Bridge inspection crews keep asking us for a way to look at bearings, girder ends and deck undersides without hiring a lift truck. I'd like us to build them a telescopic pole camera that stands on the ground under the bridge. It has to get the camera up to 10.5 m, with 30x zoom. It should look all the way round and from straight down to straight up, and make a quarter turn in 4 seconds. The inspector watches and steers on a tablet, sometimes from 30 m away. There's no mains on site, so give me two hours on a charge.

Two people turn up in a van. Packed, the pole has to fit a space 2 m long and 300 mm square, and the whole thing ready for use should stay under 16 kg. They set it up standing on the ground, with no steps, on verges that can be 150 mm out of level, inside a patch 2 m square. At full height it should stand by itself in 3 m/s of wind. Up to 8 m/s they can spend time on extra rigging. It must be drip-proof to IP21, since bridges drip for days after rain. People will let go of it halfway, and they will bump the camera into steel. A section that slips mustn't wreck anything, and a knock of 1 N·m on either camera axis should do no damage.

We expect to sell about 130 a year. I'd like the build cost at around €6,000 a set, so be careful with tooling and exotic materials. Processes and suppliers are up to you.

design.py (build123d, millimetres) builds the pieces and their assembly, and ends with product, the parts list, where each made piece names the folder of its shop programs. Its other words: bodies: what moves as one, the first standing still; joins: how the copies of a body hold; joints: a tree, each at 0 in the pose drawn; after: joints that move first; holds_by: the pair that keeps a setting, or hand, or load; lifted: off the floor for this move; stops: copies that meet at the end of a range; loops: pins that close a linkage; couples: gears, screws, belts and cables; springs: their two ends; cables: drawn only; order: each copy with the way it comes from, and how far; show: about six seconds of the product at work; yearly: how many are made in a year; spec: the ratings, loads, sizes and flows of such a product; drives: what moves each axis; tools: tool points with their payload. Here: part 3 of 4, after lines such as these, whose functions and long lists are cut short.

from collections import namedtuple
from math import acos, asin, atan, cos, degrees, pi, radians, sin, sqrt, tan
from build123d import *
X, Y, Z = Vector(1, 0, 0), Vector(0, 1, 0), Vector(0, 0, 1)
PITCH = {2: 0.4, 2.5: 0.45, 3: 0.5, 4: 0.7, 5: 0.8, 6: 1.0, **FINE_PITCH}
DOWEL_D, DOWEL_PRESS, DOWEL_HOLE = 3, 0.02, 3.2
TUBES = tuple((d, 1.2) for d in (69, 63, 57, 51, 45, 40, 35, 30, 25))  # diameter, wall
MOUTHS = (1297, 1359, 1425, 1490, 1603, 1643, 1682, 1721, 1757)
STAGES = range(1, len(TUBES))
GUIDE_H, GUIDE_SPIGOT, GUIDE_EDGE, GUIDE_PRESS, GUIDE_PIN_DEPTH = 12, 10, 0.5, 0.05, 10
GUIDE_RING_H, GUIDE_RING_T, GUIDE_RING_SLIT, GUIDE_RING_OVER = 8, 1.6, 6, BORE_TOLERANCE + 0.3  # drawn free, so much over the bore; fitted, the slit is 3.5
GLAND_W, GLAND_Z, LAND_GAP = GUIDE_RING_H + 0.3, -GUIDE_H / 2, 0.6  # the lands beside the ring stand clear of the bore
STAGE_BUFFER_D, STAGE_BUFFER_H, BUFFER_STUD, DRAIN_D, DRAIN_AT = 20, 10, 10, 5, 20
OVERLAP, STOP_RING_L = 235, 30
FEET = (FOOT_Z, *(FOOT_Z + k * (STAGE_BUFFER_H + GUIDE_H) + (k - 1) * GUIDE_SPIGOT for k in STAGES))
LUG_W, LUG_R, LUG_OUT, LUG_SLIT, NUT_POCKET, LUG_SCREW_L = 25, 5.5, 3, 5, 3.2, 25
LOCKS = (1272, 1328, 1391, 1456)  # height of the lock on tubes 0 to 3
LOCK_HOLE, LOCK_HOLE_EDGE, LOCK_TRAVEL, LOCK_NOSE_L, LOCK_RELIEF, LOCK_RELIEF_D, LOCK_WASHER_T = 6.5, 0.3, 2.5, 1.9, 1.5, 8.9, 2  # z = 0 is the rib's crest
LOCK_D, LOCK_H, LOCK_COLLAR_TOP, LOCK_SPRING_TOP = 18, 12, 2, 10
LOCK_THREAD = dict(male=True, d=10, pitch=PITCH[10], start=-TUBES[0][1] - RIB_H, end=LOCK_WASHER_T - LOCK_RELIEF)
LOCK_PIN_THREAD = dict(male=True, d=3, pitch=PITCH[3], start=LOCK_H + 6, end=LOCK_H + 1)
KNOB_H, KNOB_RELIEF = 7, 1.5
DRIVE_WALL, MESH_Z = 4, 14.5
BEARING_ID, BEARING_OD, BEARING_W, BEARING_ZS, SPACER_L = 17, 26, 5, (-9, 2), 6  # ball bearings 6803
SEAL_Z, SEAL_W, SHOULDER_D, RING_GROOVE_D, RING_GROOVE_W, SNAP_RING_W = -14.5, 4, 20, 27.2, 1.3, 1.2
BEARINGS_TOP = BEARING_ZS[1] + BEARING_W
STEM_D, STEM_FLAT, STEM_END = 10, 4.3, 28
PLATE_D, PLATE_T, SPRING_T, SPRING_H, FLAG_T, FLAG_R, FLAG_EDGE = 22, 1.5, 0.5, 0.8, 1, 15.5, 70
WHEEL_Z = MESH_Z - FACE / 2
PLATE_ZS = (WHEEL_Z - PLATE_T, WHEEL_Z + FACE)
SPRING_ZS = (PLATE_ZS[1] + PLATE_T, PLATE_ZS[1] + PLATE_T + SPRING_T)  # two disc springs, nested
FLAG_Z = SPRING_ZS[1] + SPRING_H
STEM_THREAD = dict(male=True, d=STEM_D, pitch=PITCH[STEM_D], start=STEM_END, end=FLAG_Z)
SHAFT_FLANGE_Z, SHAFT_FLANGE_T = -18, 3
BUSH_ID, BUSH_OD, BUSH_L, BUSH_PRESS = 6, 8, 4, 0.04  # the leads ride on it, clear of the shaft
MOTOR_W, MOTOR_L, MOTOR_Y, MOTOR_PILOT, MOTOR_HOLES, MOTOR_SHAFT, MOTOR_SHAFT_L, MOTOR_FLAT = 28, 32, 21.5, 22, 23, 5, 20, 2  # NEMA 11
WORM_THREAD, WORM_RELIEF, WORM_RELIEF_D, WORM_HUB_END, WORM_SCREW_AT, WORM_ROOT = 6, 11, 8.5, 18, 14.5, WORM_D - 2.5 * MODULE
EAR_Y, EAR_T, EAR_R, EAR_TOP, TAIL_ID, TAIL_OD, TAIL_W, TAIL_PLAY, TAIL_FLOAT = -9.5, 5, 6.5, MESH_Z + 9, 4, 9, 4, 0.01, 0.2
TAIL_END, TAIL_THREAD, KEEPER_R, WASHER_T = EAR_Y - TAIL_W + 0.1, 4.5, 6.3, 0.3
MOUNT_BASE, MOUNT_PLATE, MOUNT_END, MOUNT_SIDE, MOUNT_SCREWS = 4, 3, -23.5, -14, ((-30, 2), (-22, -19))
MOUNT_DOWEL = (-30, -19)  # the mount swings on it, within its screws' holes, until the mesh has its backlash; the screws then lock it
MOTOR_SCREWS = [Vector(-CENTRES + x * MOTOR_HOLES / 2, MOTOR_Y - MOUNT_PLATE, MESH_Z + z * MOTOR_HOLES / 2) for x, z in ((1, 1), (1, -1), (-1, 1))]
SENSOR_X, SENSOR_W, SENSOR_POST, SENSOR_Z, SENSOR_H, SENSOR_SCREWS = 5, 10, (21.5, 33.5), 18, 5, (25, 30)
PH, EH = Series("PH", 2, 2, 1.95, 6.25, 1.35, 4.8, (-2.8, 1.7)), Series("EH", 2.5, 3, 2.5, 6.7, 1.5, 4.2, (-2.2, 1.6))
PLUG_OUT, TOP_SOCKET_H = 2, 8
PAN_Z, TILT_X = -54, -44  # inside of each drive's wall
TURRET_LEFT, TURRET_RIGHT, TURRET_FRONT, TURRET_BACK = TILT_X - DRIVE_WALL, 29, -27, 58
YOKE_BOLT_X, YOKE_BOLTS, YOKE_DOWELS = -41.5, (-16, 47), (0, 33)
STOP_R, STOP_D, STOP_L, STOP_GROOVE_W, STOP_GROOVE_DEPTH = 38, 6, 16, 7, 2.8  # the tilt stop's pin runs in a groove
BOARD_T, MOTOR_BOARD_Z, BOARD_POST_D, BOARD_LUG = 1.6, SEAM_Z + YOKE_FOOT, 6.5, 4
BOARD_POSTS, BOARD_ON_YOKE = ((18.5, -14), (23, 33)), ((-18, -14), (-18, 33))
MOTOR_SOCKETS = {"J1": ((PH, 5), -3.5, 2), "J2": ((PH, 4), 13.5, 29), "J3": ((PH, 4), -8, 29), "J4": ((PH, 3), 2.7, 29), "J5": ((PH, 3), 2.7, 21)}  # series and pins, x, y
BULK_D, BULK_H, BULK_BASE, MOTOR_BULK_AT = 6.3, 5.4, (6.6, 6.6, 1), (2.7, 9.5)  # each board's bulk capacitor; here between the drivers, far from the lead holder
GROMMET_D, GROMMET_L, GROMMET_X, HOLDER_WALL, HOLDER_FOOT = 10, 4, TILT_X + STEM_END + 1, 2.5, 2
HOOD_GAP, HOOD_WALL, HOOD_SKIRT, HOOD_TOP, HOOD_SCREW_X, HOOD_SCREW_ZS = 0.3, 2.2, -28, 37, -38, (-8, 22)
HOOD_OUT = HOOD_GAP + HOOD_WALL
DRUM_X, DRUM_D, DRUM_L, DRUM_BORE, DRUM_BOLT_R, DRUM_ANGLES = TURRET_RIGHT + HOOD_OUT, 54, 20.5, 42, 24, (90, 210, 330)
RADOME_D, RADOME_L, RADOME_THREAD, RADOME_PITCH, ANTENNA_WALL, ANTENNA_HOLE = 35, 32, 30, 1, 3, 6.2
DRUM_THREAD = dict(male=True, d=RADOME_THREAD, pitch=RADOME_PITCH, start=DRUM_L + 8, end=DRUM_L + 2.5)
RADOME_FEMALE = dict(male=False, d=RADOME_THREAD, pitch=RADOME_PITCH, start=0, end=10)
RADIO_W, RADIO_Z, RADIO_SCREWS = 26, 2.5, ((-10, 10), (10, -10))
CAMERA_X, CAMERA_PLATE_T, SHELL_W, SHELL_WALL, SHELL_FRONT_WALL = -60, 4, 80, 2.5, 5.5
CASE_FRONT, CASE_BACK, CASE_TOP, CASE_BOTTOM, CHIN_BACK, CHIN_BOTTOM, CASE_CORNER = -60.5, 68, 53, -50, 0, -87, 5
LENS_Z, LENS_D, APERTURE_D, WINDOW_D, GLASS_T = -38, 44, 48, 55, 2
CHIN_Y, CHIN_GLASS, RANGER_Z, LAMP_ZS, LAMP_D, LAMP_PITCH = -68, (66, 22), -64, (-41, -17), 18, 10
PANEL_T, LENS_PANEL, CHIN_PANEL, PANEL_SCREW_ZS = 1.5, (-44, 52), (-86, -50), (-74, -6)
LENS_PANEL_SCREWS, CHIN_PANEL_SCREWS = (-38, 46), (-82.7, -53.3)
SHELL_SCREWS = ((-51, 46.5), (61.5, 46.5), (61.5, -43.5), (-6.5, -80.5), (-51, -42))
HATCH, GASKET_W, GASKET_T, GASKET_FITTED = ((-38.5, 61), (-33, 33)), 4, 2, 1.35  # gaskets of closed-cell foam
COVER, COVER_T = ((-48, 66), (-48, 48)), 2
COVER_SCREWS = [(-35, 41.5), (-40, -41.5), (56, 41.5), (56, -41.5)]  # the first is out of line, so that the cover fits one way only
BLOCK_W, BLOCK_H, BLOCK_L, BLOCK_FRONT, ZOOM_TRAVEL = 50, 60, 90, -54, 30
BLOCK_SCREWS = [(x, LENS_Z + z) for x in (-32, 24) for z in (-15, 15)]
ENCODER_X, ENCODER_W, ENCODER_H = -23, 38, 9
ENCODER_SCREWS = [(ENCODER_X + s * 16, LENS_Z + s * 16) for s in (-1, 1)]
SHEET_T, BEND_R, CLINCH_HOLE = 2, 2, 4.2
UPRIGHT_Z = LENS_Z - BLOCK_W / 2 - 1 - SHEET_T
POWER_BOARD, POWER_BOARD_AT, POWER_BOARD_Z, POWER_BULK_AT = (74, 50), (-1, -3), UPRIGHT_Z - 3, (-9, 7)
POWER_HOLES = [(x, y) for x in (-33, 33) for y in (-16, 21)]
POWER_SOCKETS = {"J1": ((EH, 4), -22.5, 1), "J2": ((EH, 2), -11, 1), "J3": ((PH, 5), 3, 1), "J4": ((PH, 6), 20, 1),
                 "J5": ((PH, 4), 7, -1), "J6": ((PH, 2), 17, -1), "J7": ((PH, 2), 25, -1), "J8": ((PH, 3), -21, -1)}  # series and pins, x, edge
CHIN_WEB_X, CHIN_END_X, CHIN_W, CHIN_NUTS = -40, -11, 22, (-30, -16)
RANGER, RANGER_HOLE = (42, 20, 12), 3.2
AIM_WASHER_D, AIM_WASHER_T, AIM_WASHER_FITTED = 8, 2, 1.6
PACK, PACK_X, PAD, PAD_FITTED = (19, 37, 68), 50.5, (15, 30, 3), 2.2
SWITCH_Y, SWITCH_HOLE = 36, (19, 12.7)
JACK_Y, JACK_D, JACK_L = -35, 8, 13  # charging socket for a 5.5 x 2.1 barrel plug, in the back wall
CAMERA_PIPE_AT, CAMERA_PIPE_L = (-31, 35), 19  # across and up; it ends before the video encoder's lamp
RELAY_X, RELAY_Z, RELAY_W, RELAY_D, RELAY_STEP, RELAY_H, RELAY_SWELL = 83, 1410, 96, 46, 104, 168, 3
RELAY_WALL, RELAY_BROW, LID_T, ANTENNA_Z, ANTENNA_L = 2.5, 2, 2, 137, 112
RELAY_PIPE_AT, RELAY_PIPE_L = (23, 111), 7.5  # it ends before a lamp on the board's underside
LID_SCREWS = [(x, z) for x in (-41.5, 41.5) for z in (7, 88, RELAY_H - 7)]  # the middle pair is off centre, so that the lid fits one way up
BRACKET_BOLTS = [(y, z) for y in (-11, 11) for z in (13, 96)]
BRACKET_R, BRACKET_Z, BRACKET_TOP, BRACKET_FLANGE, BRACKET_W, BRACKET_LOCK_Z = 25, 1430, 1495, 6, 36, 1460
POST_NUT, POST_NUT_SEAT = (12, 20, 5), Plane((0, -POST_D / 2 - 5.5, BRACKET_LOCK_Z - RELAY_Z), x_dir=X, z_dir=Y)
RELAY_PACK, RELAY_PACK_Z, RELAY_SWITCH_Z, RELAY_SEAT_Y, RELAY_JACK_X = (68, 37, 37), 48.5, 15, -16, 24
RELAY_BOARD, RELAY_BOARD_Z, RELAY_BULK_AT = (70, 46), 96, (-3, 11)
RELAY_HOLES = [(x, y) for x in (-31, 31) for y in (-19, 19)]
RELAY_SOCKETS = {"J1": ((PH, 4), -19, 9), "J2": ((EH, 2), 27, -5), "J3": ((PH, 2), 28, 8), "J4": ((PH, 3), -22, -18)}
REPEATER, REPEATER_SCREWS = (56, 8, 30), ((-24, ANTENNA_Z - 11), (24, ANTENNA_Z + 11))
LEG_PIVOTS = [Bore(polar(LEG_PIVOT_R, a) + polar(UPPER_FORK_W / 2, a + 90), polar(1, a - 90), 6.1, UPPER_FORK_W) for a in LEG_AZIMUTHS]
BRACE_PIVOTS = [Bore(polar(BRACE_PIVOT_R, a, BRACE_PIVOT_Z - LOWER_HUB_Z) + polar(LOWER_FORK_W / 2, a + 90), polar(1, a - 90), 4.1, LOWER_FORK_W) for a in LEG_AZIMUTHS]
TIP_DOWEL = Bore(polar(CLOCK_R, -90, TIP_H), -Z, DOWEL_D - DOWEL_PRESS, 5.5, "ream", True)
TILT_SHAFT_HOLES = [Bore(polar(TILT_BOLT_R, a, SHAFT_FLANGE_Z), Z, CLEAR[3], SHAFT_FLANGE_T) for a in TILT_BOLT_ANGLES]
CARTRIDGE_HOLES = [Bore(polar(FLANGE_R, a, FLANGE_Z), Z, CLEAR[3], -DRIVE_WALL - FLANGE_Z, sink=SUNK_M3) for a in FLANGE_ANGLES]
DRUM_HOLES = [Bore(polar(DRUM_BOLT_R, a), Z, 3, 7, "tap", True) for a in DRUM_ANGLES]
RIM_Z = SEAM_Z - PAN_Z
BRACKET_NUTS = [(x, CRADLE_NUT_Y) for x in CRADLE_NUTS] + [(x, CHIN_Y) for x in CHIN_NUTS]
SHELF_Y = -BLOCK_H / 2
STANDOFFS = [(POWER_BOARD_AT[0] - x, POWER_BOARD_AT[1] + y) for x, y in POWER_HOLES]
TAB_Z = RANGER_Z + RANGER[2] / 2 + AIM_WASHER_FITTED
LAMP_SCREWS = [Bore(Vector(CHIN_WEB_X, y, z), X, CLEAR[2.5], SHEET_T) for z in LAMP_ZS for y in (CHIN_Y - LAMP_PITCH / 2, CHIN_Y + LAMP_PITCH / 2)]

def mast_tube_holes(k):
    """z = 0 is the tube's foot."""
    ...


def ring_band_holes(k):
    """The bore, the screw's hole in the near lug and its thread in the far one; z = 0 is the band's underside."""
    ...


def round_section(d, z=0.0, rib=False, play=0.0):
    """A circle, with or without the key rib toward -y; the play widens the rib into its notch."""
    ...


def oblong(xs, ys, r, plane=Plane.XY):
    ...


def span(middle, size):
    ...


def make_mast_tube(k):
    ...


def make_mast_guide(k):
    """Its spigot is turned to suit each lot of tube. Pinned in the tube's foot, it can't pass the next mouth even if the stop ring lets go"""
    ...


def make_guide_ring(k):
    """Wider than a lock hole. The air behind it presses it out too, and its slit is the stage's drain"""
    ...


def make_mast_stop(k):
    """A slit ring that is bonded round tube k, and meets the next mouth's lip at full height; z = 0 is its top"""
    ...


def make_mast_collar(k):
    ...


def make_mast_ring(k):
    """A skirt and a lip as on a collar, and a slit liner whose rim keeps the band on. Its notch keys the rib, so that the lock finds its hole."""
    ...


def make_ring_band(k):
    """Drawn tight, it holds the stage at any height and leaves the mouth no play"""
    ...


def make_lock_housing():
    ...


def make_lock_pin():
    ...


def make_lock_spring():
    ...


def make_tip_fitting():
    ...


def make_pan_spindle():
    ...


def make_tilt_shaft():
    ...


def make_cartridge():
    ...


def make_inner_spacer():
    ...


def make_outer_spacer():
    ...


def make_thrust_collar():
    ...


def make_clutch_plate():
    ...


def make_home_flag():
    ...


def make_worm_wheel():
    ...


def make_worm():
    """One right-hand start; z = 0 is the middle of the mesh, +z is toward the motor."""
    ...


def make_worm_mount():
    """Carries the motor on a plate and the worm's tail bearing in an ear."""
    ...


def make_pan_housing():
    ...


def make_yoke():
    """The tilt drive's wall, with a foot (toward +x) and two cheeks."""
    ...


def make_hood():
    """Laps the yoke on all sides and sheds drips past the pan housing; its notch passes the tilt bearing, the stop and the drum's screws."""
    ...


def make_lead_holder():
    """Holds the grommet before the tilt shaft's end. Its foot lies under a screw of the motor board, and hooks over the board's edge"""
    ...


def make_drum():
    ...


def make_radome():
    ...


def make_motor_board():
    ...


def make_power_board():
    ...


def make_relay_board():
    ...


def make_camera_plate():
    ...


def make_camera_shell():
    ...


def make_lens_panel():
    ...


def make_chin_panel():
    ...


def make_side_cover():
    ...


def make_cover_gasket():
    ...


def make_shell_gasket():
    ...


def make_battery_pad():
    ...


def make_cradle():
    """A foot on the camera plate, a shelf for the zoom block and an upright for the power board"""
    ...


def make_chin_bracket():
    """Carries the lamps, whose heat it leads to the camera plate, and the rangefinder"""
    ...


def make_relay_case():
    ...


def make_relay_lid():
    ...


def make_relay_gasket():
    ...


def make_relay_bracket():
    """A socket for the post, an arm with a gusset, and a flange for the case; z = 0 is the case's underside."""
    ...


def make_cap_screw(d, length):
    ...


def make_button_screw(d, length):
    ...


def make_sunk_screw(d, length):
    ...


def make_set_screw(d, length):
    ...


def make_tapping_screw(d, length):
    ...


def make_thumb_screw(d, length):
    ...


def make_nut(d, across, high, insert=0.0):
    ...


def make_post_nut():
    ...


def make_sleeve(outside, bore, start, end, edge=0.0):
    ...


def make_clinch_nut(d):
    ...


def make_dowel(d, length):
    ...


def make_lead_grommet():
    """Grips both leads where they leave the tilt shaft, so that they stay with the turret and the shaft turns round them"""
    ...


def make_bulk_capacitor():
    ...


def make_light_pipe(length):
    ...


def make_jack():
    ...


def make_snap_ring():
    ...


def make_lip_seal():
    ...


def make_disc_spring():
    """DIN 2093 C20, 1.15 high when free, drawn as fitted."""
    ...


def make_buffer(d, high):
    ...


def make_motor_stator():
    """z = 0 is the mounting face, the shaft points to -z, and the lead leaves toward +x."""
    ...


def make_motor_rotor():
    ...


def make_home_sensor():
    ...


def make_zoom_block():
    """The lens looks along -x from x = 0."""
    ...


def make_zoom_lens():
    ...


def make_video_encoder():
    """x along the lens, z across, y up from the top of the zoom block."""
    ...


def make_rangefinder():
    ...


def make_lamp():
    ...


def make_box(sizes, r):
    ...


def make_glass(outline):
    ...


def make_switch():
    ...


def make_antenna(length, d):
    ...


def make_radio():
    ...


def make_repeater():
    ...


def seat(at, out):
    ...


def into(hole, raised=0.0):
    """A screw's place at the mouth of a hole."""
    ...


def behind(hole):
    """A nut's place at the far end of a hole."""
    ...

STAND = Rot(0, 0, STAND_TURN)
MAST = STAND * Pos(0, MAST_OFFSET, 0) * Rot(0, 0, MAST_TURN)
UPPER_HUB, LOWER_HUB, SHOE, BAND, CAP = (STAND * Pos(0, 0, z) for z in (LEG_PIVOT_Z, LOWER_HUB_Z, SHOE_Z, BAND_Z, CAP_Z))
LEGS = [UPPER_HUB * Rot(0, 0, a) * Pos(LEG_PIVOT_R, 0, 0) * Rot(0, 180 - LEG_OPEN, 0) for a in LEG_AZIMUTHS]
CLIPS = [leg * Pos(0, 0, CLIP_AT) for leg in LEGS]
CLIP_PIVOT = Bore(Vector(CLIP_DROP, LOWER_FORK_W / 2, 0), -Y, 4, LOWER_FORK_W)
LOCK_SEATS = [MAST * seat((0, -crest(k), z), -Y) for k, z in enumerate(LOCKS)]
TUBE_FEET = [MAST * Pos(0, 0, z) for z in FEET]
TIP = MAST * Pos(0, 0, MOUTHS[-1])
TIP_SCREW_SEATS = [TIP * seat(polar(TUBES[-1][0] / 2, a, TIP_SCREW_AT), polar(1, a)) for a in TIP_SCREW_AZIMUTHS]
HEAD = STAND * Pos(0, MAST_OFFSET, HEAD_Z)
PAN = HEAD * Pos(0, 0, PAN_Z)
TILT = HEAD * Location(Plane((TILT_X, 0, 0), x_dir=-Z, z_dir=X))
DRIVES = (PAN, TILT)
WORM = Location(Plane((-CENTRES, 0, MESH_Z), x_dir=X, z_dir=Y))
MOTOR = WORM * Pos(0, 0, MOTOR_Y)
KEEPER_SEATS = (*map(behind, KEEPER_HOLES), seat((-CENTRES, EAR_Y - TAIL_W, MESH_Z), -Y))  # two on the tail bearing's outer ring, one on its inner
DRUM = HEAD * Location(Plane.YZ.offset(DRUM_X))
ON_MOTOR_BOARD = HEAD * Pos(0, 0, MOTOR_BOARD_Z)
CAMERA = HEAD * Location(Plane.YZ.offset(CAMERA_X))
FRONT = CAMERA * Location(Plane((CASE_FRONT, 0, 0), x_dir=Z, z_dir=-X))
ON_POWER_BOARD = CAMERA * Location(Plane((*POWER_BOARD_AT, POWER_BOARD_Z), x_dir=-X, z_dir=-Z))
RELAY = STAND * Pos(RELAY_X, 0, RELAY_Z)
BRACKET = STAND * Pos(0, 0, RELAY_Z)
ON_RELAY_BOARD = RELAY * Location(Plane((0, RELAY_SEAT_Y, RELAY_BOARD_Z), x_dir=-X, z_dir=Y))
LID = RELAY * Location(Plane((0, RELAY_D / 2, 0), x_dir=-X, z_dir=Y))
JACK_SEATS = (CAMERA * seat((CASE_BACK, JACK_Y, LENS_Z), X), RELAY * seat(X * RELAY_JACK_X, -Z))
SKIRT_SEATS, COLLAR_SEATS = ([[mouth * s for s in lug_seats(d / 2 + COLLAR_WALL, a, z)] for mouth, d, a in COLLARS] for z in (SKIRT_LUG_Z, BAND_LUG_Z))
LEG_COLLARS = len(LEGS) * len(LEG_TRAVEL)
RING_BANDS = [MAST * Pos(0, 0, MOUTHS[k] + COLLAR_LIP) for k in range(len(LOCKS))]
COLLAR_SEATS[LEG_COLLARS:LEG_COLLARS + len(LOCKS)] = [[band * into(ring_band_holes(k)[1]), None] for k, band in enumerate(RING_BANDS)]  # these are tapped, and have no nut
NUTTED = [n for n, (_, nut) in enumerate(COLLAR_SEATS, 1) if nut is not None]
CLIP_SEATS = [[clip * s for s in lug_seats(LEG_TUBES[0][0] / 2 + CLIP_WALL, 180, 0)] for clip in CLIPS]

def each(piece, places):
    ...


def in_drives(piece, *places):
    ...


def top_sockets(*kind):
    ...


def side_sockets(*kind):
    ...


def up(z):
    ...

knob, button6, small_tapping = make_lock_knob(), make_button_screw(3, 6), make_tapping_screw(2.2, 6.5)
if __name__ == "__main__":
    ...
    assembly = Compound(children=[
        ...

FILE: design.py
        *each(make_cap_screw(6, 45), [UPPER_HUB * into(h) for h in LEG_PIVOTS]),  # Leg bolt
        *each(make_nut(6, 10, 5.2, 1.8), [UPPER_HUB * behind(h) for h in LEG_PIVOTS]),  # Leg nut
        *each(make_cap_screw(4, 35), [LOWER_HUB * into(h) for h in BRACE_PIVOTS] + [clip * into(CLIP_PIVOT) for clip in CLIPS]),  # Brace bolt
        *each(make_nut(4, 7, 3.2, 1.8), [LOWER_HUB * behind(h) for h in BRACE_PIVOTS] + [clip * behind(CLIP_PIVOT) for clip in CLIPS]),  # Brace nut
        *each(make_thumb_screw(4, LUG_SCREW_L), [screw for screw, _ in COLLAR_SEATS]),  # Collar screw
        *each(make_nut(4, 7, 3.2), [nut for _, nut in COLLAR_SEATS + CLIP_SEATS if nut is not None]),  # Collar nut
        *each(make_cap_screw(4, LUG_SCREW_L), [screw for screw, _ in SKIRT_SEATS]),  # Skirt screw
        *each(make_nut(4, 7, 3.2), [nut for _, nut in SKIRT_SEATS]),  # Skirt nut
        TUBE_FEET[0] * make_mast_tube(0),  # Mast tube 0-1
        TUBE_FEET[1] * make_mast_tube(1),  # Mast tube 1-1
        TUBE_FEET[2] * make_mast_tube(2),  # Mast tube 2-1
        TUBE_FEET[3] * make_mast_tube(3),  # Mast tube 3-1
        TUBE_FEET[4] * make_mast_tube(4),  # Mast tube 4-1
        TUBE_FEET[5] * make_mast_tube(5),  # Mast tube 5-1
        TUBE_FEET[6] * make_mast_tube(6),  # Mast tube 6-1
        TUBE_FEET[7] * make_mast_tube(7),  # Mast tube 7-1
        TUBE_FEET[8] * make_mast_tube(8),  # Mast tube 8-1
        TUBE_FEET[1] * make_mast_guide(1),  # Mast guide 1-1
        TUBE_FEET[2] * make_mast_guide(2),  # Mast guide 2-1
        TUBE_FEET[3] * make_mast_guide(3),  # Mast guide 3-1
        TUBE_FEET[4] * make_mast_guide(4),  # Mast guide 4-1
        TUBE_FEET[5] * make_mast_guide(5),  # Mast guide 5-1
        TUBE_FEET[6] * make_mast_guide(6),  # Mast guide 6-1
        TUBE_FEET[7] * make_mast_guide(7),  # Mast guide 7-1
        TUBE_FEET[8] * make_mast_guide(8),  # Mast guide 8-1
        TUBE_FEET[1] * up(GLAND_Z - GUIDE_RING_H / 2) * make_guide_ring(1),  # Guide ring 1-1
        TUBE_FEET[2] * up(GLAND_Z - GUIDE_RING_H / 2) * make_guide_ring(2),  # Guide ring 2-1
        TUBE_FEET[3] * up(GLAND_Z - GUIDE_RING_H / 2) * make_guide_ring(3),  # Guide ring 3-1
        TUBE_FEET[4] * up(GLAND_Z - GUIDE_RING_H / 2) * make_guide_ring(4),  # Guide ring 4-1
        TUBE_FEET[5] * up(GLAND_Z - GUIDE_RING_H / 2) * make_guide_ring(5),  # Guide ring 5-1
        TUBE_FEET[6] * up(GLAND_Z - GUIDE_RING_H / 2) * make_guide_ring(6),  # Guide ring 6-1
        TUBE_FEET[7] * up(GLAND_Z - GUIDE_RING_H / 2) * make_guide_ring(7),  # Guide ring 7-1
        TUBE_FEET[8] * up(GLAND_Z - GUIDE_RING_H / 2) * make_guide_ring(8),  # Guide ring 8-1
        *each(make_dowel(DOWEL_D, 8), [TUBE_FEET[k] * seat((0, TUBES[k][0] / 2, GUIDE_SPIGOT / 2), -Y) for k in STAGES]),  # Guide pin
        *each(make_buffer(STAGE_BUFFER_D, STAGE_BUFFER_H), [TUBE_FEET[k] * up(-GUIDE_H) for k in STAGES]),  # Stage buffer
        TUBE_FEET[1] * up(OVERLAP) * make_mast_stop(1),  # Mast stop 1-1
        TUBE_FEET[2] * up(OVERLAP) * make_mast_stop(2),  # Mast stop 2-1
        TUBE_FEET[3] * up(OVERLAP) * make_mast_stop(3),  # Mast stop 3-1
        TUBE_FEET[4] * up(OVERLAP) * make_mast_stop(4),  # Mast stop 4-1
        TUBE_FEET[5] * up(OVERLAP) * make_mast_stop(5),  # Mast stop 5-1
        TUBE_FEET[6] * up(OVERLAP) * make_mast_stop(6),  # Mast stop 6-1
        TUBE_FEET[7] * up(OVERLAP) * make_mast_stop(7),  # Mast stop 7-1
        TUBE_FEET[8] * up(OVERLAP) * make_mast_stop(8),  # Mast stop 8-1
        MAST * up(MOUTHS[0]) * make_mast_ring(0),  # Mast ring 0-1
        MAST * up(MOUTHS[1]) * make_mast_ring(1),  # Mast ring 1-1
        MAST * up(MOUTHS[2]) * make_mast_ring(2),  # Mast ring 2-1
        MAST * up(MOUTHS[3]) * make_mast_ring(3),  # Mast ring 3-1
        RING_BANDS[0] * make_ring_band(0),  # Ring band 0-1
        RING_BANDS[1] * make_ring_band(1),  # Ring band 1-1
        RING_BANDS[2] * make_ring_band(2),  # Ring band 2-1
        RING_BANDS[3] * make_ring_band(3),  # Ring band 3-1
        MAST * up(MOUTHS[4]) * make_mast_collar(4),  # Mast collar 4-1
        MAST * up(MOUTHS[5]) * make_mast_collar(5),  # Mast collar 5-1
        MAST * up(MOUTHS[6]) * make_mast_collar(6),  # Mast collar 6-1
        MAST * up(MOUTHS[7]) * make_mast_collar(7),  # Mast collar 7-1
        *each(make_lock_housing(), LOCK_SEATS),  # Lock housing
        *each(make_sleeve(20, 10.5, 0, LOCK_WASHER_T), LOCK_SEATS),  # Lock washer
        *each(make_lock_pin(), LOCK_SEATS),  # Lock pin
        *each(make_lock_spring(), [lock * up(LOCK_COLLAR_TOP) for lock in LOCK_SEATS]),  # Lock spring
        LOCK_SEATS[0] * up(LOCK_H) * knob,  # Red lock knob-1
        *each(knob, [lock * up(LOCK_H) for lock in LOCK_SEATS[1:]]),  # Lock knob
        TIP * make_tip_fitting(),  # Tip fitting-1
        *each(make_button_screw(4, 8), TIP_SCREW_SEATS),  # Tip screw
        *each(make_dowel(DOWEL_D, 8), [TIP * behind(TIP_DOWEL) * Rot(180, 0, 0)] + [PAN * Pos(YOKE_BOLT_X, y, RIM_Z - 4) for y in YOKE_DOWELS]),  # Dowel
        PAN * make_pan_spindle(),  # Pan spindle-1
        TILT * make_tilt_shaft(),  # Tilt shaft-1
        TILT * up(SHAFT_FLANGE_Z) * make_sleeve(BUSH_OD + BUSH_PRESS, BUSH_ID, 0, BUSH_L, 0.3),  # Lead bush-1
        HEAD * make_lead_holder(),  # Lead holder-1
        TILT * up(GROMMET_X - TILT_X) * make_lead_grommet(),  # Lead grommet-1
        PAN * make_pan_housing(),  # Pan housing-1
        TILT * make_yoke(),  # Yoke-1
        *each(make_cap_screw(4, 40), [PAN * seat((YOKE_BOLT_X, y, -DRIVE_WALL), -Z) for y in YOKE_BOLTS]),  # Yoke bolt
        TILT * Pos(0, STOP_R, CAMERA_X + CAMERA_PLATE_T - STOP_GROOVE_DEPTH + 0.5 - TILT_X) * make_dowel(STOP_D, STOP_L),  # Tilt stop-1
        *in_drives(make_cartridge()),  # Cartridge
        *in_drives(make_sunk_screw(3, 8), *[into(h, -0.04) for h in CARTRIDGE_HOLES]),  # Cartridge screw
        *in_drives(make_sleeve(BEARING_OD, 20.3, 0, BEARING_W, 0.3), *map(up, BEARING_ZS)),  # Axis bearing outer
        *in_drives(make_sleeve(19.9, BEARING_ID, 0, BEARING_W, 0.2), *map(up, BEARING_ZS)),  # Axis bearing inner
        *in_drives(make_outer_spacer(), up(BEARING_ZS[1] - SPACER_L)),  # Outer spacer
        *in_drives(make_inner_spacer(), up(BEARING_ZS[1] - SPACER_L)),  # Inner spacer
        *in_drives(make_snap_ring(), up(BEARING_ZS[0] - SNAP_RING_W)),  # Snap ring
        *in_drives(make_lip_seal(), up(SEAL_Z)),  # Lip seal
        *in_drives(make_thrust_collar(), up(BEARINGS_TOP)),  # Thrust collar
        *in_drives(make_clutch_plate(), *map(up, PLATE_ZS)),  # Clutch plate
        *in_drives(make_worm_wheel(), up(WHEEL_Z)),  # Worm wheel
        *in_drives(make_disc_spring(), *map(up, SPRING_ZS)),  # Disc spring
        *in_drives(make_home_flag(), up(FLAG_Z)),  # Home flag
        *in_drives(make_nut(STEM_D, 16, 5), up(FLAG_Z + FLAG_T)),  # Clutch nut
        *in_drives(make_worm_mount()),  # Worm mount
        *in_drives(make_cap_screw(3, 8), *[Pos(x, y, MOUNT_BASE) for x, y in MOUNT_SCREWS]),  # Mount screw
        *in_drives(make_dowel(DOWEL_D, 8), Pos(*MOUNT_DOWEL, -DRIVE_WALL)),  # Mount dowel
        *in_drives(make_motor_stator(), MOTOR),  # Motor stator
        *in_drives(make_motor_rotor(), MOTOR),  # Motor rotor
        *in_drives(make_cap_screw(2.5, 6), *[seat(p, -Y) for p in MOTOR_SCREWS]),  # Motor screw
        *in_drives(make_worm(), WORM),  # Worm
        *in_drives(make_set_screw(3, 3), WORM * seat((MOTOR_FLAT + 3, 0, WORM_SCREW_AT), X)),  # Worm set screw
        *in_drives(make_sleeve(TAIL_OD, 6, 0, TAIL_W, 0.2), WORM * up(EAR_Y - TAIL_W)),  # Worm bearing outer
        *in_drives(make_sleeve(5.6, TAIL_ID, 0, TAIL_W, 0.15), WORM * up(EAR_Y - TAIL_W)),  # Worm bearing inner
        *in_drives(make_sleeve(5, 2.2, 0, WASHER_T), *KEEPER_SEATS),  # Keeper washer
        *in_drives(make_cap_screw(2, 4), *[place * up(WASHER_T) for place in KEEPER_SEATS]),  # Keeper screw
        *in_drives(make_home_sensor()),  # Home sensor
        *in_drives(make_cap_screw(2, 10), *[Pos(SENSOR_X, y, SENSOR_Z + SENSOR_H) for y in SENSOR_SCREWS]),  # Sensor screw
        ON_MOTOR_BOARD * make_motor_board(),  # Motor board-1
        *each(button6, [ON_MOTOR_BOARD * Pos(x, y, BOARD_T) for x, y in BOARD_POSTS + BOARD_ON_YOKE[1:]]),  # Motor board screw
        ON_MOTOR_BOARD * Pos(*BOARD_ON_YOKE[0], BOARD_T + HOLDER_FOOT) * make_button_screw(3, 8),  # Holder screw-1
        *top_sockets(PH, 5),  # Top socket 5
        *top_sockets(PH, 4),  # Top socket 4
        *top_sockets(PH, 3),  # Top socket 3
        *top_sockets(PH, 2),  # Top socket 2
        *top_sockets(EH, 2),  # Top EH socket 2
        *each(make_bulk_capacitor(), [on * Pos(*p, BOARD_T) for on, p in ((ON_MOTOR_BOARD, MOTOR_BULK_AT), (ON_POWER_BOARD, POWER_BULK_AT), (ON_RELAY_BOARD, RELAY_BULK_AT))]),  # Bulk capacitor
        HEAD * make_hood(),  # Hood-1
        *each(button6, [HEAD * seat((HOOD_SCREW_X, y + way.Y * HOOD_OUT, z), way) for y, way in ((TURRET_FRONT, -Y), (TURRET_BACK, Y)) for z in HOOD_SCREW_ZS]),  # Hood screw
        DRUM * make_drum(),  # Drum-1
        *each(make_button_screw(3, 8), [DRUM * into(h, HOOD_WALL) for h in DRUM_HOLES]),  # Drum screw
        DRUM * up(DRUM_L) * make_radome(),  # Radome-1
        DRUM * up(RADIO_Z) * make_radio(),  # Radio-1
        *each(small_tapping, [DRUM * Pos(x, y, RADIO_Z + 1.6) for x, y in RADIO_SCREWS]),  # Radio screw
        DRUM * up(DRUM_L) * make_antenna(26, 10),  # Head antenna-1
        *each(make_nut(6, 10, 3), [DRUM * seat(Z * (DRUM_L - ANTENNA_WALL), -Z)] + [RELAY * seat((s * (RELAY_W / 2 + RELAY_SWELL - RELAY_WALL), 0, ANTENNA_Z), -X * s) for s in (-1, 1)]),  # Antenna nut
        CAMERA * make_camera_plate(),  # Camera plate-1
        *each(button6, [TILT * into(h) for h in TILT_SHAFT_HOLES]),  # Shaft screw
        CAMERA * make_cradle(),  # Cradle-1
        CAMERA * make_chin_bracket(),  # Chin bracket-1
        *each(make_clinch_nut(3), [CAMERA * seat((x, y, -SHEET_T), -Z) for x, y in BRACKET_NUTS]),  # Bracket nut
        *each(make_button_screw(3, 8), [CAMERA * Pos(x, y, CAMERA_PLATE_T) for x, y in BRACKET_NUTS]),  # Bracket screw
        CAMERA * Pos(BLOCK_FRONT, 0, LENS_Z) * make_zoom_block(),  # Zoom block-1
        CAMERA * Pos(BLOCK_FRONT, 0, LENS_Z) * make_zoom_lens(),  # Zoom lens-1
        *each(make_cap_screw(2, 5), [CAMERA * seat((x, SHELF_Y - SHEET_T, z), -Y) for x, z in BLOCK_SCREWS]),  # Block screw
        CAMERA * Pos(ENCODER_X, BLOCK_H / 2, LENS_Z) * make_video_encoder(),  # Video encoder-1
        *each(make_cap_screw(2, 8), [CAMERA * seat((x, BLOCK_H / 2 + 4.6, z), Y) for x, z in ENCODER_SCREWS]),  # Encoder screw
        *each(make_sleeve(CLINCH_HOLE, 3, 0, 5), [CAMERA * seat((x, y, UPRIGHT_Z + SHEET_T), -Z) for x, y in STANDOFFS]),  # Standoff
        ON_POWER_BOARD * make_power_board(),  # Power board-1
        *each(button6, [ON_POWER_BOARD * Pos(x, y, BOARD_T) for x, y in POWER_HOLES]),  # Power board screw
        *side_sockets(PH, 2),  # Side socket 2
        *side_sockets(PH, 3),  # Side socket 3
        *side_sockets(PH, 4),  # Side socket 4
        *side_sockets(PH, 5),  # Side socket 5
        *side_sockets(PH, 6),  # Side socket 6
        *side_sockets(EH, 2),  # Side EH socket 2
        *side_sockets(EH, 4),  # Side EH socket 4
        CAMERA * Pos(0, CHIN_Y, RANGER_Z) * make_rangefinder(),  # Rangefinder-1
        *each(make_clinch_nut(2.5), [CAMERA * Pos(x, CHIN_Y, TAB_Z + SHEET_T) for x in CHIN_NUTS]),  # Rangefinder nut
        *each(make_sleeve(AIM_WASHER_D, 2.7, -AIM_WASHER_T, 0), [CAMERA * Pos(x, CHIN_Y, TAB_Z) for x in CHIN_NUTS]),  # Aim washer
        *each(make_cap_screw(2.5, 20), [CAMERA * seat((x, CHIN_Y, RANGER_Z - RANGER[2] / 2), -Z) for x in CHIN_NUTS]),  # Rangefinder screw
        *each(make_lamp(), [CAMERA * Location(Plane((CHIN_WEB_X, CHIN_Y, z), x_dir=Z, z_dir=-X)) for z in LAMP_ZS]),  # Lamp
        *each(make_cap_screw(2.5, 6), [CAMERA * behind(h) for h in LAMP_SCREWS]),  # Lamp screw
        CAMERA * make_camera_shell(),  # Camera shell-1

        CAMERA * up(-GASKET_T) * make_shell_gasket(),  # Shell gasket-1
        *each(make_tapping_screw(2.9, 13), [CAMERA * Pos(x, y, CAMERA_PLATE_T) for x, y in SHELL_SCREWS]),  # Shell screw
        FRONT * Pos(LENS_Z, 0, -GLASS_T - 0.3) * make_glass(round_section(WINDOW_D)),  # Lens window-1
        FRONT * Pos(-SHELL_W / 2, CHIN_Y, -GLASS_T - 0.3) * make_glass(oblong(*(span(0, size) for size in CHIN_GLASS), 1)),  # Chin window-1
        FRONT * make_lens_panel(),  # Lens panel-1
        FRONT * Pos(*CAMERA_PIPE_AT, PANEL_T) * make_light_pipe(CAMERA_PIPE_L),  # Camera light pipe-1
        FRONT * make_chin_panel(),  # Chin panel-1
        *each(small_tapping, [FRONT * Pos(z, y, PANEL_T) for y in LENS_PANEL_SCREWS + CHIN_PANEL_SCREWS for z in PANEL_SCREW_ZS]),  # Panel screw
        *each(make_switch(), [CAMERA * Location(Plane((CASE_BACK, SWITCH_Y, LENS_Z), x_dir=Z, z_dir=X)), RELAY * Location(Plane((0, -RELAY_D / 2, RELAY_SWITCH_Z), x_dir=X, z_dir=-Y))]),  # Switch
        *each(make_jack(), JACK_SEATS),  # Charging socket
        *each(make_nut(JACK_D, 13, 4), [place * seat(-Z * wall, -Z) for place, wall in zip(JACK_SEATS, (SHELL_WALL, RELAY_WALL))]),  # Socket nut
        CAMERA * Pos(PACK_X, 0, PAD_FITTED - SHELL_W + PACK[2] / 2) * make_box(PACK, 8),  # Camera battery-1
        CAMERA * up(GASKET_FITTED - GASKET_T - SHELL_W) * make_cover_gasket(),  # Cover gasket-1
        CAMERA * up(-SHELL_W - COVER_T) * make_side_cover(),  # Side cover-1
        *each(make_battery_pad(), [CAMERA * Pos(PACK_X, 0, -SHELL_W), LID * Pos(0, RELAY_PACK_Z, -PAD[2])]),  # Battery pad
        *each(make_sleeve(4, 3, -4, 0), [CAMERA * seat((x, y, -SHELL_W), -Z) for x, y in COVER_SCREWS] + [LID * Pos(x, z) for x, z in LID_SCREWS]),  # Cover insert
        *each(make_thumb_screw(3, 6), [CAMERA * seat((x, y, -SHELL_W - COVER_T), -Z) for x, y in COVER_SCREWS] + [LID * Pos(x, z, LID_T) for x, z in LID_SCREWS]),  # Cover screw
        BRACKET * make_relay_bracket(),  # Relay bracket-1
        BRACKET * Location(POST_NUT_SEAT) * make_post_nut(),  # Post nut-1
        RELAY * make_relay_case(),  # Relay case-1
        RELAY * seat((RELAY_PIPE_AT[0], -RELAY_D / 2 - RELAY_BROW, RELAY_PIPE_AT[1]), -Y) * make_light_pipe(RELAY_PIPE_L),  # Relay light pipe-1
        *each(make_sleeve(5, 4, -6, 0), [RELAY * seat((-RELAY_W / 2, y, z), -X) for y, z in BRACKET_BOLTS]),  # Relay insert
        *each(make_cap_screw(4, 12), [RELAY * seat((-RELAY_W / 2 - BRACKET_FLANGE, y, z), -X) for y, z in BRACKET_BOLTS]),  # Relay bolt
        ON_RELAY_BOARD * make_relay_board(),  # Relay board-1
        RELAY * Pos(0, RELAY_SEAT_Y, ANTENNA_Z) * make_repeater(),  # Repeater-1
        *each(small_tapping, [ON_RELAY_BOARD * Pos(x, y, BOARD_T) for x, y in RELAY_HOLES] + [RELAY * seat((x, RELAY_SEAT_Y + BOARD_T, z), Y) for x, z in REPEATER_SCREWS]),  # Relay screw
        *each(make_antenna(ANTENNA_L, 9), [RELAY * seat((s * (RELAY_W / 2 + RELAY_SWELL), 0, ANTENNA_Z), X * s) for s in (-1, 1)]),  # Relay antenna
        RELAY * Pos(0, RELAY_D / 2 - PAD_FITTED - RELAY_PACK[1] / 2, RELAY_PACK_Z) * make_box(RELAY_PACK, 8),  # Relay battery-1
        LID * up(-GASKET_T) * make_relay_gasket(),  # Relay gasket-1
        LID * make_relay_lid(),  # Relay lid-1
    ])


# ---------------------------------------------------------------- the product
def at(frame, point=(0, 0, 0)):
    return [round(v, 3) for v in (frame * Pos(*point)).position]


def along(frame, way):
    return [round(v, 5) for v in (frame * Pos(*way)).position - frame.position]


def copies(name, *numbers):
    return [f"{name}-{n}" for n in numbers]


def share(name, k, count):
    """The copies that belong to unit k (from 1), when each unit has so many."""
    return copies(name, *range((k - 1) * count + 1, k * count + 1))


def one_of(k, *names):
    return [f"{name}-{k}" for name in names]


def put(names, frame=None, way=None, travel=0):
    step = {"put": [names] if isinstance(names, str) else names}
    return step | ({"from": along(frame, way), "travel": travel} if frame is not None else {})


def screwed(names, places, travel):
    """One step for each screw, along its own axis."""
    return [put(name, place, Z, travel) for name, place in zip(names, places)]


def group(name, *parts):
    return {"group": name, "steps": list(parts)}


def made(name, material, finish, **more):
    return {name: {"folder": name.lower().replace(" ", "_"), "material": material, "finish": finish, **more}}


def bought(name, what, finish=None, grams=None, **more):
    return {name: {"bought": what, **({"finish": finish} if finish else {}), **({"grams": grams} if grams else {}), **more}}


def axial(male, d, pitch, start, end):
    return [{"male": male, "d": d, "pitch": pitch, "from": [0, 0, start], "to": [0, 0, end]}]


def tapped(holes):
    return [{"male": False, "d": h.d, "pitch": PITCH[h.d], "from": list(h.at), "to": list(h.at + h.way * h.depth)} for h in holes]


def lead(d, finish, *runs):
    """A run is a body, a frame, and that frame's (point, direction) pairs."""
    return {"d": d, "finish": finish, "through": [[body, at(frame, p), along(frame, Vector(way).normalized())] for body, frame, *marks in runs for p, way in marks]}


def wires(d, colours, body, frame, *marks):
    """Single wires that run side by side."""
    aside = lambda way, k: (WIRE_STEP - way * WIRE_STEP.dot(way)) * (k - (len(colours) - 1) / 2)
    return [lead(d, f"{colour} rubber", (body, frame, *[(Vector(p) + aside(Vector(way).normalized(), k), way) for p, way in marks])) for k, colour in enumerate(colours)]


def plug(ref):
    """Where a lead leaves its plug on the power board, in the camera's frame."""
    _, x, edge = POWER_SOCKETS[ref]
    return (POWER_BOARD_AT[0] - x, POWER_BOARD_AT[1] + edge * (POWER_BOARD[1] / 2 + PLUG_OUT), POWER_BOARD_Z - BOARD_T - 2.6), Y * edge


def slack_loop(z):
    """A lead's way in to the tilt shaft: a flat spiral between camera plate and zoom block, which winds and unwinds as the camera tilts."""
    return [((x, y, z), way) for x, y, way in ((-27, 0, -Y), (0, -26, X), (24, -2, Y), (-1, 22, -X), (-19, 9.5, -Y), (-9.3, 0, X))]


def turret_plug(ref):
    return (MOTOR_SOCKETS[ref][1], MOTOR_SOCKETS[ref][2] - 0.5, MOTOR_BOARD_Z + BOARD_T + TOP_SOCKET_H), -Z


def relay_plug(ref, way=-Y):
    return (-RELAY_SOCKETS[ref][1], RELAY_SEAT_Y + BOARD_T + TOP_SOCKET_H, RELAY_BOARD_Z + RELAY_SOCKETS[ref][2] - 0.5), way


AL, EXTRUDED, SHEET, NYLON, ACETAL = "aluminium 6061-T6", "aluminium 6063-T6", "aluminium 5052-H32", "PA12", "acetal (POM)"
BARE, SILVER, BLACK, BLACK_NYLON, WHITE = "aluminium", "#d0d1d6 anodised", "#242426 paint", "#222224 plastic", "#dcdfee paint"
LEG_NUMBERS, DRIVE_NAMES = (1, 2, 3), {1: "pan", 2: "tilt"}
MOUTH_PIECES = [f"Mast {'ring' if k < len(LOCKS) else 'collar'} {k}-1" for k in range(len(TUBES) - 1)]
LID_INSERTS, LID_THUMB_SCREWS = (copies(name, *range(len(COVER_SCREWS) + 1, len(COVER_SCREWS + LID_SCREWS) + 1)) for name in ("Cover insert", "Cover screw"))
KEEPER = ("Keeper washer", "Keeper screw")
KNOBS = ["Red lock knob-1", *copies("Lock knob", 1, 2, 3)]
STAGE_BODIES = ["stand"] + [f"stage {k}" for k in STAGES]
POWER_PLUGS = copies("Side socket 2", 1, 2) + one_of(1, "Side socket 3", "Side socket 4", "Side socket 5", "Side socket 6", "Side EH socket 2", "Side EH socket 4")
MOTOR_PLUGS = ["Top socket 5-1", *copies("Top socket 4", 1, 2), *copies("Top socket 3", 1, 2)]
RELAY_PLUGS = one_of(3, "Top socket 4", "Top socket 3") + one_of(1, "Top socket 2", "Top EH socket 2")
MOTOR_PARTS, POWER_PARTS, RELAY_PARTS = ([*plugs, f"Bulk capacitor-{n}"] for n, plugs in enumerate((MOTOR_PLUGS, POWER_PLUGS, RELAY_PLUGS), 1))
WIRE_STEP, TWO_CORES, PACK_CORES = Vector(2, 0, 1.4), ("red", "black"), ("red", "black", "white", "yellow")
STEPPER = "hybrid stepper motor NEMA 11, 28 x 32, 1.8 deg, 0.06 N m, 0.67 A"
ZOOM_BLOCK = "30x zoom block camera with its lens motors, 1/2.8 inch, 6 to 12 V 3 W"


def drive_wall_side(k):
    """What stays with the wall of drive k."""
    return (one_of(k, "Cartridge", "Outer spacer", "Snap ring", "Lip seal", "Worm mount", "Mount dowel", "Motor stator", "Worm bearing outer", "Home sensor") + share("Cartridge screw", k, 3)
            + share("Motor screw", k, 3) + [c for name in ("Axis bearing outer", "Mount screw", "Sensor screw") for c in share(name, k, 2)]
            + one_of(3 * k - 2, *KEEPER) + one_of(3 * k - 1, *KEEPER))


def drive_shaft_side(k):
    """The wheel is listed with its shaft, though it is held by friction alone and slips at 1 N m"""
    return one_of(k, "Inner spacer", "Thrust collar", "Worm wheel", "Home flag", "Clutch nut") + [c for name in ("Axis bearing inner", "Clutch plate", "Disc spring") for c in share(name, k, 2)]


def collar_nut(n):
    return [f"Collar nut-{NUTTED.index(n) + 1}"] if n in NUTTED else []


def collar_copies(n):
    return one_of(n, "Collar screw", "Skirt screw", "Skirt nut") + collar_nut(n)


def stage_copies(k):
    own = one_of(1, f"Mast tube {k}", f"Mast guide {k}", f"Guide ring {k}", f"Mast stop {k}") + one_of(k, "Guide pin", "Stage buffer")
    if k == STAGES[-1]:
        return own + ["Tip fitting-1", *copies("Tip screw", 1, 2), "Dowel-1", "Lock screw-2", "Pan spindle-1"] + drive_shaft_side(1)
    return own + [MOUTH_PIECES[k]] + collar_copies(LEG_COLLARS + k + 1) + [f"Ring band {k}-1", *one_of(k + 1, "Lock housing", "Lock washer", "Lock spring")] * (k < len(LOCKS))


def collar_steps(n):
    (skirt_screw, skirt_nut), (screw, nut) = SKIRT_SEATS[n - 1], COLLAR_SEATS[n - 1]
    return [put(f"Skirt nut-{n}", skirt_nut, Z, 8), put(f"Skirt screw-{n}", skirt_screw, Z, 31), *[put(name, nut, Z, 8) for name in collar_nut(n)], put(f"Collar screw-{n}", screw, Z, 31)]


def leg_steps(k):
    leg, (screw, nut) = LEGS[k - 1], CLIP_SEATS[k - 1]
    low, high = (LOWER_HUB, BRACE_PIVOTS[k - 1]), (CLIPS[k - 1], CLIP_PIVOT)
    return [
        group(f"middle leg {k}", put(f"Middle leg-{k}"), put(f"Middle leg guide-{k}", leg, -Z, 180)),
        group(f"lower leg {k}", put(f"Lower leg-{k}"), put(f"Lower leg guide-{k}", leg, -Z, 180)),
        group(f"leg {k}", put(f"Upper leg-{k}"), put(f"Leg plug-{k}", leg, -Z, 30), put(f"Leg clip-{k}", leg, Z, 480), put(f"Collar nut-{len(NUTTED) + k}", nut, Z, 8), put(f"Clip screw-{k}", screw, Z, 31),
              put(f"@middle leg {k}", leg, Z, 380), put(f"Upper leg collar-{k}", leg, Z, 60), *collar_steps(k),
              put(f"@lower leg {k}", leg, Z, 320), put(f"Middle leg collar-{k}", leg, Z, 70), *collar_steps(k + 3), put(f"Foot-{k}", leg, Z, 35)),
        put(f"@leg {k}", leg, Z, 60), put(f"Leg bolt-{k}", UPPER_HUB * into(LEG_PIVOTS[k - 1]), Z, 50), put(f"Leg nut-{k}", UPPER_HUB * behind(LEG_PIVOTS[k - 1]), Z, 12),
        put(f"Brace-{k}", STAND, -Z, 60),
        *[step for n, (frame, hole) in ((k, low), (k + 3, high)) for step in (put(f"Brace bolt-{n}", frame * into(hole), Z, 45), put(f"Brace nut-{n}", frame * behind(hole), Z, 14))]]


def stage_steps(k):
    mouth = [MOUTH_PIECES[k - 1], *[f"Ring band {k - 1}-1"] * (k <= len(LOCKS))]
    order = [group(f"guide {k}", put(f"Mast guide {k}-1"), put(f"Guide ring {k}-1", MAST, -Z, 12), put(f"Stage buffer-{k}", MAST, -Z, 15)),
             group(f"tube {k}", put(f"Mast tube {k}-1"), put(f"Mast stop {k}-1", MAST, -Z, OVERLAP + 10), put(f"@guide {k}", MAST, -Z, 15), put(f"Guide pin-{k}", MAST, Y, 12)),
             put(f"@tube {k}", MAST, Z, MOUTHS[k - 1] - FEET[k - 1] + 20), *[put(name, MAST, Z, MOUTHS[k] - MOUTHS[k - 1] + 20) for name in mouth], *collar_steps(LEG_COLLARS + k)]
    if k > len(LOCKS):
        return order
    lock = LOCK_SEATS[k - 1]
    return order + [group(f"lock {k}", put(f"Lock housing-{k}"), put(f"Lock spring-{k}", lock, -Z, 15), put(f"Lock pin-{k}", lock, -Z, 25), put(KNOBS[k - 1], lock, Z, 10),
                          put(f"Lock washer-{k}", lock, -Z, 10)),
                    put(f"@lock {k}", lock, Z, 15)]


def drive_units(k):
    drive, (lower, upper) = DRIVES[k - 1], (one_of(n, "Axis bearing outer", "Axis bearing inner") for n in (2 * k - 1, 2 * k))
    return [
        group(f"cartridge {k}", put(f"Cartridge-{k}"), put(upper, drive, -Z, 25), put(one_of(k, "Outer spacer", "Inner spacer"), drive, -Z, 20), put(lower, drive, -Z, 15),
              put(f"Snap ring-{k}", drive, -Z, 10), put(f"Lip seal-{k}", drive, -Z, 8)),
        group(f"motor {k}", put(one_of(k, "Motor stator", "Motor rotor")), put(f"Worm-{k}", drive, -Y, 22)),
        group(f"worm unit {k}", put(f"Worm mount-{k}"), put(one_of(k, "Worm bearing outer", "Worm bearing inner"), drive, Y, 40),
              *[put(copies(name, 3 * k - 2, 3 * k - 1), drive, Y, 40) for name in KEEPER],
              put(f"@motor {k}", drive, Y, 40), put(share("Motor screw", k, 3), drive, -Y, 10), *[put(name, drive, -Y, 15) for name in one_of(3 * k, *KEEPER)],
              put(f"Worm set screw-{k}", drive, X, 8))]  # last, once the tail bearing has placed the worm along the motor's shaft


def drive_steps(k, shaft):
    drive, plates = DRIVES[k - 1], share("Clutch plate", k, 2)
    stack = [f"Thrust collar-{k}", plates[0], f"Worm wheel-{k}", plates[1], *share("Disc spring", k, 2), *one_of(k, "Home flag", "Clutch nut")]
    return [put(f"@cartridge {k}", drive, -Z, 20), put(share("Cartridge screw", k, 3), drive, -Z, 12), put(shaft, drive, -Z, 50), *[put(name, drive, Z, 32) for name in stack]]


def worm_steps(k):
    drive = DRIVES[k - 1]
    return [{"put": [f"@worm unit {k}"], "path": [along(drive, (-1.6, 0, 0)), along(drive, (0, 0, 75))]}, put(f"Mount dowel-{k}", drive, Z, 75), put(share("Mount screw", k, 2), drive, Z, 75),
            {"put": [f"Home sensor-{k}"], "path": [along(drive, (-2, 5, 0)), along(drive, (0, 0, 55))]}, put(share("Sensor screw", k, 2), drive, Z, 55)]


CAMERA_STEPS = [
    group("power board", put("Power board-1"), put(POWER_PARTS, ON_POWER_BOARD, Z, 10)),
    group("cradle", put("Cradle-1"), put(copies("Bracket nut", 1, 2), CAMERA, -Z, 6), put(share("Standoff", 1, 4), CAMERA, Z, 10), put(["Zoom block-1", "Zoom lens-1"], CAMERA, Y, 60),
          put(share("Block screw", 1, 4), CAMERA, -Y, 10), put("Video encoder-1", CAMERA, Y, 10), put(share("Encoder screw", 1, 2), CAMERA, Y, 12),
          put("@power board", CAMERA, -Z, 10), put(share("Power board screw", 1, 4), CAMERA, -Z, 12)),
    group("chin", put("Chin bracket-1"), put(copies("Bracket nut", 3, 4), CAMERA, -Z, 6), put(copies("Rangefinder nut", 1, 2), CAMERA, Z, 6), put(copies("Lamp", 1, 2), CAMERA, -X, 10),
          put(share("Lamp screw", 1, 4), CAMERA, X, 30), put(copies("Aim washer", 1, 2), CAMERA, -Z, 6), put("Rangefinder-1", CAMERA, -Z, 10), put(copies("Rangefinder screw", 1, 2), CAMERA, -Z, 25)),
    group("shell", put("Camera shell-1"), put(share("Cover insert", 1, 4), CAMERA, -Z, 8), put(["Lens window-1", "Chin window-1"], CAMERA, -X, 8),
          put(["Lens panel-1", "Chin panel-1"], CAMERA, -X, 8), put(share("Panel screw", 1, 8), CAMERA, -X, 10), put("Camera light pipe-1", CAMERA, -X, 22),
          put("Switch-1", CAMERA, X, 22), put("Charging socket-1", CAMERA, X, 16), put("Socket nut-1", CAMERA, -X, 14)),
    group("side cover", put("Side cover-1"), put("Battery pad-1", CAMERA, Z, 10)),
    group("camera", put("Camera plate-1"), put("Tilt shaft-1", CAMERA, -Z, 50), put(share("Shaft screw", 1, 4), CAMERA, -Z, 10),
          put("Lead bush-1", CAMERA, -Z, 8), put("Shell gasket-1", CAMERA, -Z, 6), put("@cradle", CAMERA, -Z, 20),
          put(copies("Bracket screw", 1, 2), CAMERA, Z, 12), put("@chin", CAMERA, -Z, 20), put(copies("Bracket screw", 3, 4), CAMERA, Z, 12), put("@shell", CAMERA, -Z, 90),
          put(share("Shell screw", 1, 5), CAMERA, Z, 16), put("Camera battery-1", CAMERA, -Z, 80), put("Cover gasket-1", CAMERA, -Z, 6), put("@side cover", CAMERA, -Z, 15),
          put(share("Cover screw", 1, 4), CAMERA, -Z, 10))]
HEAD_STEPS = [
    *drive_units(1), *drive_units(2), *CAMERA_STEPS,
    group("tilt unit", put("Yoke-1"), put("Tilt stop-1", TILT, -Z, 12), *drive_steps(2, "@camera")),
    group("motor board", put("Motor board-1"), put(MOTOR_PARTS, HEAD, Z, 10)),
    group("lead holder", put("Lead holder-1"), put("Lead grommet-1", HEAD, X, 8)),
    group("drum", put("Drum-1"), put("Head antenna-1", DRUM, Z, 20), put("Antenna nut-1", DRUM, -Z, 25), put("Radome-1", DRUM, Z, 35)),
    group("hood", put("Hood-1"), put("Radio-1", DRUM, Z, 10), put(copies("Radio screw", 1, 2), DRUM, Z, 10), put("@drum", DRUM, Z, 15), put(share("Drum screw", 1, 3), DRUM, -Z, 85)),
    group("head", put("Pan housing-1"), *drive_steps(1, "Pan spindle-1"), *worm_steps(1), put(copies("Dowel", 2, 3), HEAD, Z, 10), put("@tilt unit", HEAD, Z, 40), put(copies("Yoke bolt", 1, 2), HEAD, -Z, 45),
          put("@motor board", HEAD, X, 60), put(share("Motor board screw", 1, 3), HEAD, Z, 60), put("@lead holder", HEAD, Z, 60), put("Holder screw-1", HEAD, Z, 60),
          *worm_steps(2), put("@hood", HEAD, Z, 70),
          put(copies("Hood screw", 1, 2), HEAD, -Y, 10), put(copies("Hood screw", 3, 4), HEAD, Y, 10)),
    put("@head", HEAD, Z, 30), put("Lock screw-2", TIP, Y, 16)]
RELAY_STEPS = [
    group("relay board", put("Relay board-1"), put(RELAY_PARTS, RELAY, Y, 10)),
    group("relay lid", put("Relay lid-1"), put(["Battery pad-2", "Relay gasket-1"], RELAY, -Y, 10)),
    group("relay bracket", put("Relay bracket-1"), {"put": ["Post nut-1"], "path": [along(RELAY, (0, 15, 0)), [0, 0, -45]]}),
    group("relay", put("Relay case-1"), put(LID_INSERTS, RELAY, Y, 8), put(share("Relay insert", 1, 4), RELAY, -X, 10), put("Switch-2", RELAY, -Y, 22),
          put("Relay light pipe-1", RELAY, -Y, 10), put("Charging socket-2", RELAY, -Z, 16), put("Socket nut-2", RELAY, Z, 12),
          put("Relay antenna-1", RELAY, -X, 12), put("Antenna nut-2", RELAY, X, 10), put("Relay antenna-2", RELAY, X, 12), put("Antenna nut-3", RELAY, -X, 10),
          put(["@relay board"], RELAY, Y, 45), put("Repeater-1", RELAY, Y, 45), put(share("Relay screw", 1, 6), RELAY, Y, 45), put("Relay battery-1", RELAY, Y, 50),
          put("@relay lid", RELAY, Y, 15), put(LID_THUMB_SCREWS, RELAY, Y, 10), put("@relay bracket", RELAY, -X, 15), put(share("Relay bolt", 1, 4), RELAY, -X, 16)),
    put("@relay", STAND, Z, 70), put("Lock screw-3", STAND, -Y, 16)]

product = {
    "name": "Bridge inspection robot camera on a 10.5 m telescopic pole",
    "yearly": 130,
    "pieces": {
        **made("Shoe", AL, BLACK), **made("Band", AL, BLACK), **made("Lower hub", AL, BLACK), **made("Upper hub", AL, BLACK), **made("Column cap", AL, BLACK),
        **made("Column", AL, SILVER), **made("Post", AL, "#3a2a24 paint"), **made("Upper leg", AL, SILVER), **made("Middle leg", AL, SILVER),
        **made("Lower leg", AL, SILVER), **made("Brace", EXTRUDED, SILVER),
        **{k: v for name in ("Leg plug", "Middle leg guide", "Lower leg guide", "Upper leg collar", "Middle leg collar", "Leg clip", "Relay bracket", "Relay case", "Lead holder",
                             *(f"Mast stop {k}" for k in STAGES), *(name[:-2] for name in MOUTH_PIECES)) for k, v in made(name, NYLON, BLACK_NYLON).items()},
        **{k: v for n in STAGES for k, v in made(f"Mast guide {n}", ACETAL, BLACK_NYLON).items()},
        **{k: v for n in STAGES for k, v in made(f"Guide ring {n}", ACETAL, "white plastic", flexible=True).items()},
        **{k: v for n in range(len(LOCKS)) for k, v in made(f"Ring band {n}", AL, SILVER, threads=tapped(ring_band_holes(n)[2:])).items()},
        **{k: v for n in range(len(TUBES)) for k, v in made(f"Mast tube {n}", EXTRUDED, SILVER, threads=tapped(h for h in mast_tube_holes(n) if h.kind == "tap")).items()},
        **made("Lock housing", AL, SILVER, threads=axial(**LOCK_THREAD)), **made("Lock pin", "stainless steel 303", "stainless steel", threads=axial(**LOCK_PIN_THREAD)),
        **made("Lock spring", "stainless steel 304", "stainless steel"), **made("Lock knob", AL, SILVER, threads=axial(False, 3, PITCH[3], KNOB_RELIEF, KNOB_H)),
        **made("Red lock knob", AL, "#b0264a anodised", folder="lock_knob", threads=axial(False, 3, PITCH[3], KNOB_RELIEF, KNOB_H)), **made("Tip fitting", AL, BLACK),
        **made("Pan spindle", "aluminium 7075-T6", SILVER, threads=axial(**STEM_THREAD)), **made("Tilt shaft", "aluminium 7075-T6", SILVER, threads=axial(**STEM_THREAD)),
        **made("Pan housing", AL, SILVER), **made("Yoke", AL, SILVER), **made("Cartridge", AL, SILVER), **made("Outer spacer", AL, BARE), **made("Inner spacer", AL, BARE),
        **made("Thrust collar", AL, BARE), **made("Clutch plate", "stainless steel 304", "stainless steel"), **made("Home flag", "stainless steel 304", "stainless steel"),
        **made("Worm wheel", "phosphor bronze", "bronze"), **made("Worm", "stainless steel 303", "stainless steel"), **made("Worm mount", AL, BARE),
        **made("Hood", NYLON, "#d8d2dc paint"), **made("Drum", AL, SILVER, threads=axial(**DRUM_THREAD)), **made("Radome", ACETAL, BLACK_NYLON, threads=axial(**RADOME_FEMALE)),
        **made("Camera plate", AL, SILVER), **made("Cradle", SHEET, BARE), **made("Chin bracket", SHEET, BARE), **made("Camera shell", NYLON, WHITE),
        **made("Lens panel", SHEET, BLACK), **made("Chin panel", SHEET, BLACK), **made("Side cover", SHEET, "#ccd2ee paint"), **made("Relay lid", SHEET, BLACK),
        **{k: v for name in ("Cover gasket", "Shell gasket", "Relay gasket", "Battery pad") for k, v in made(name, "foam", "black rubber").items()},  # self-adhesive closed-cell EPDM
        **made("Motor board", "FR4", "green plastic"), **made("Power board", "FR4", "green plastic"), **made("Relay board", "FR4", "green plastic"),
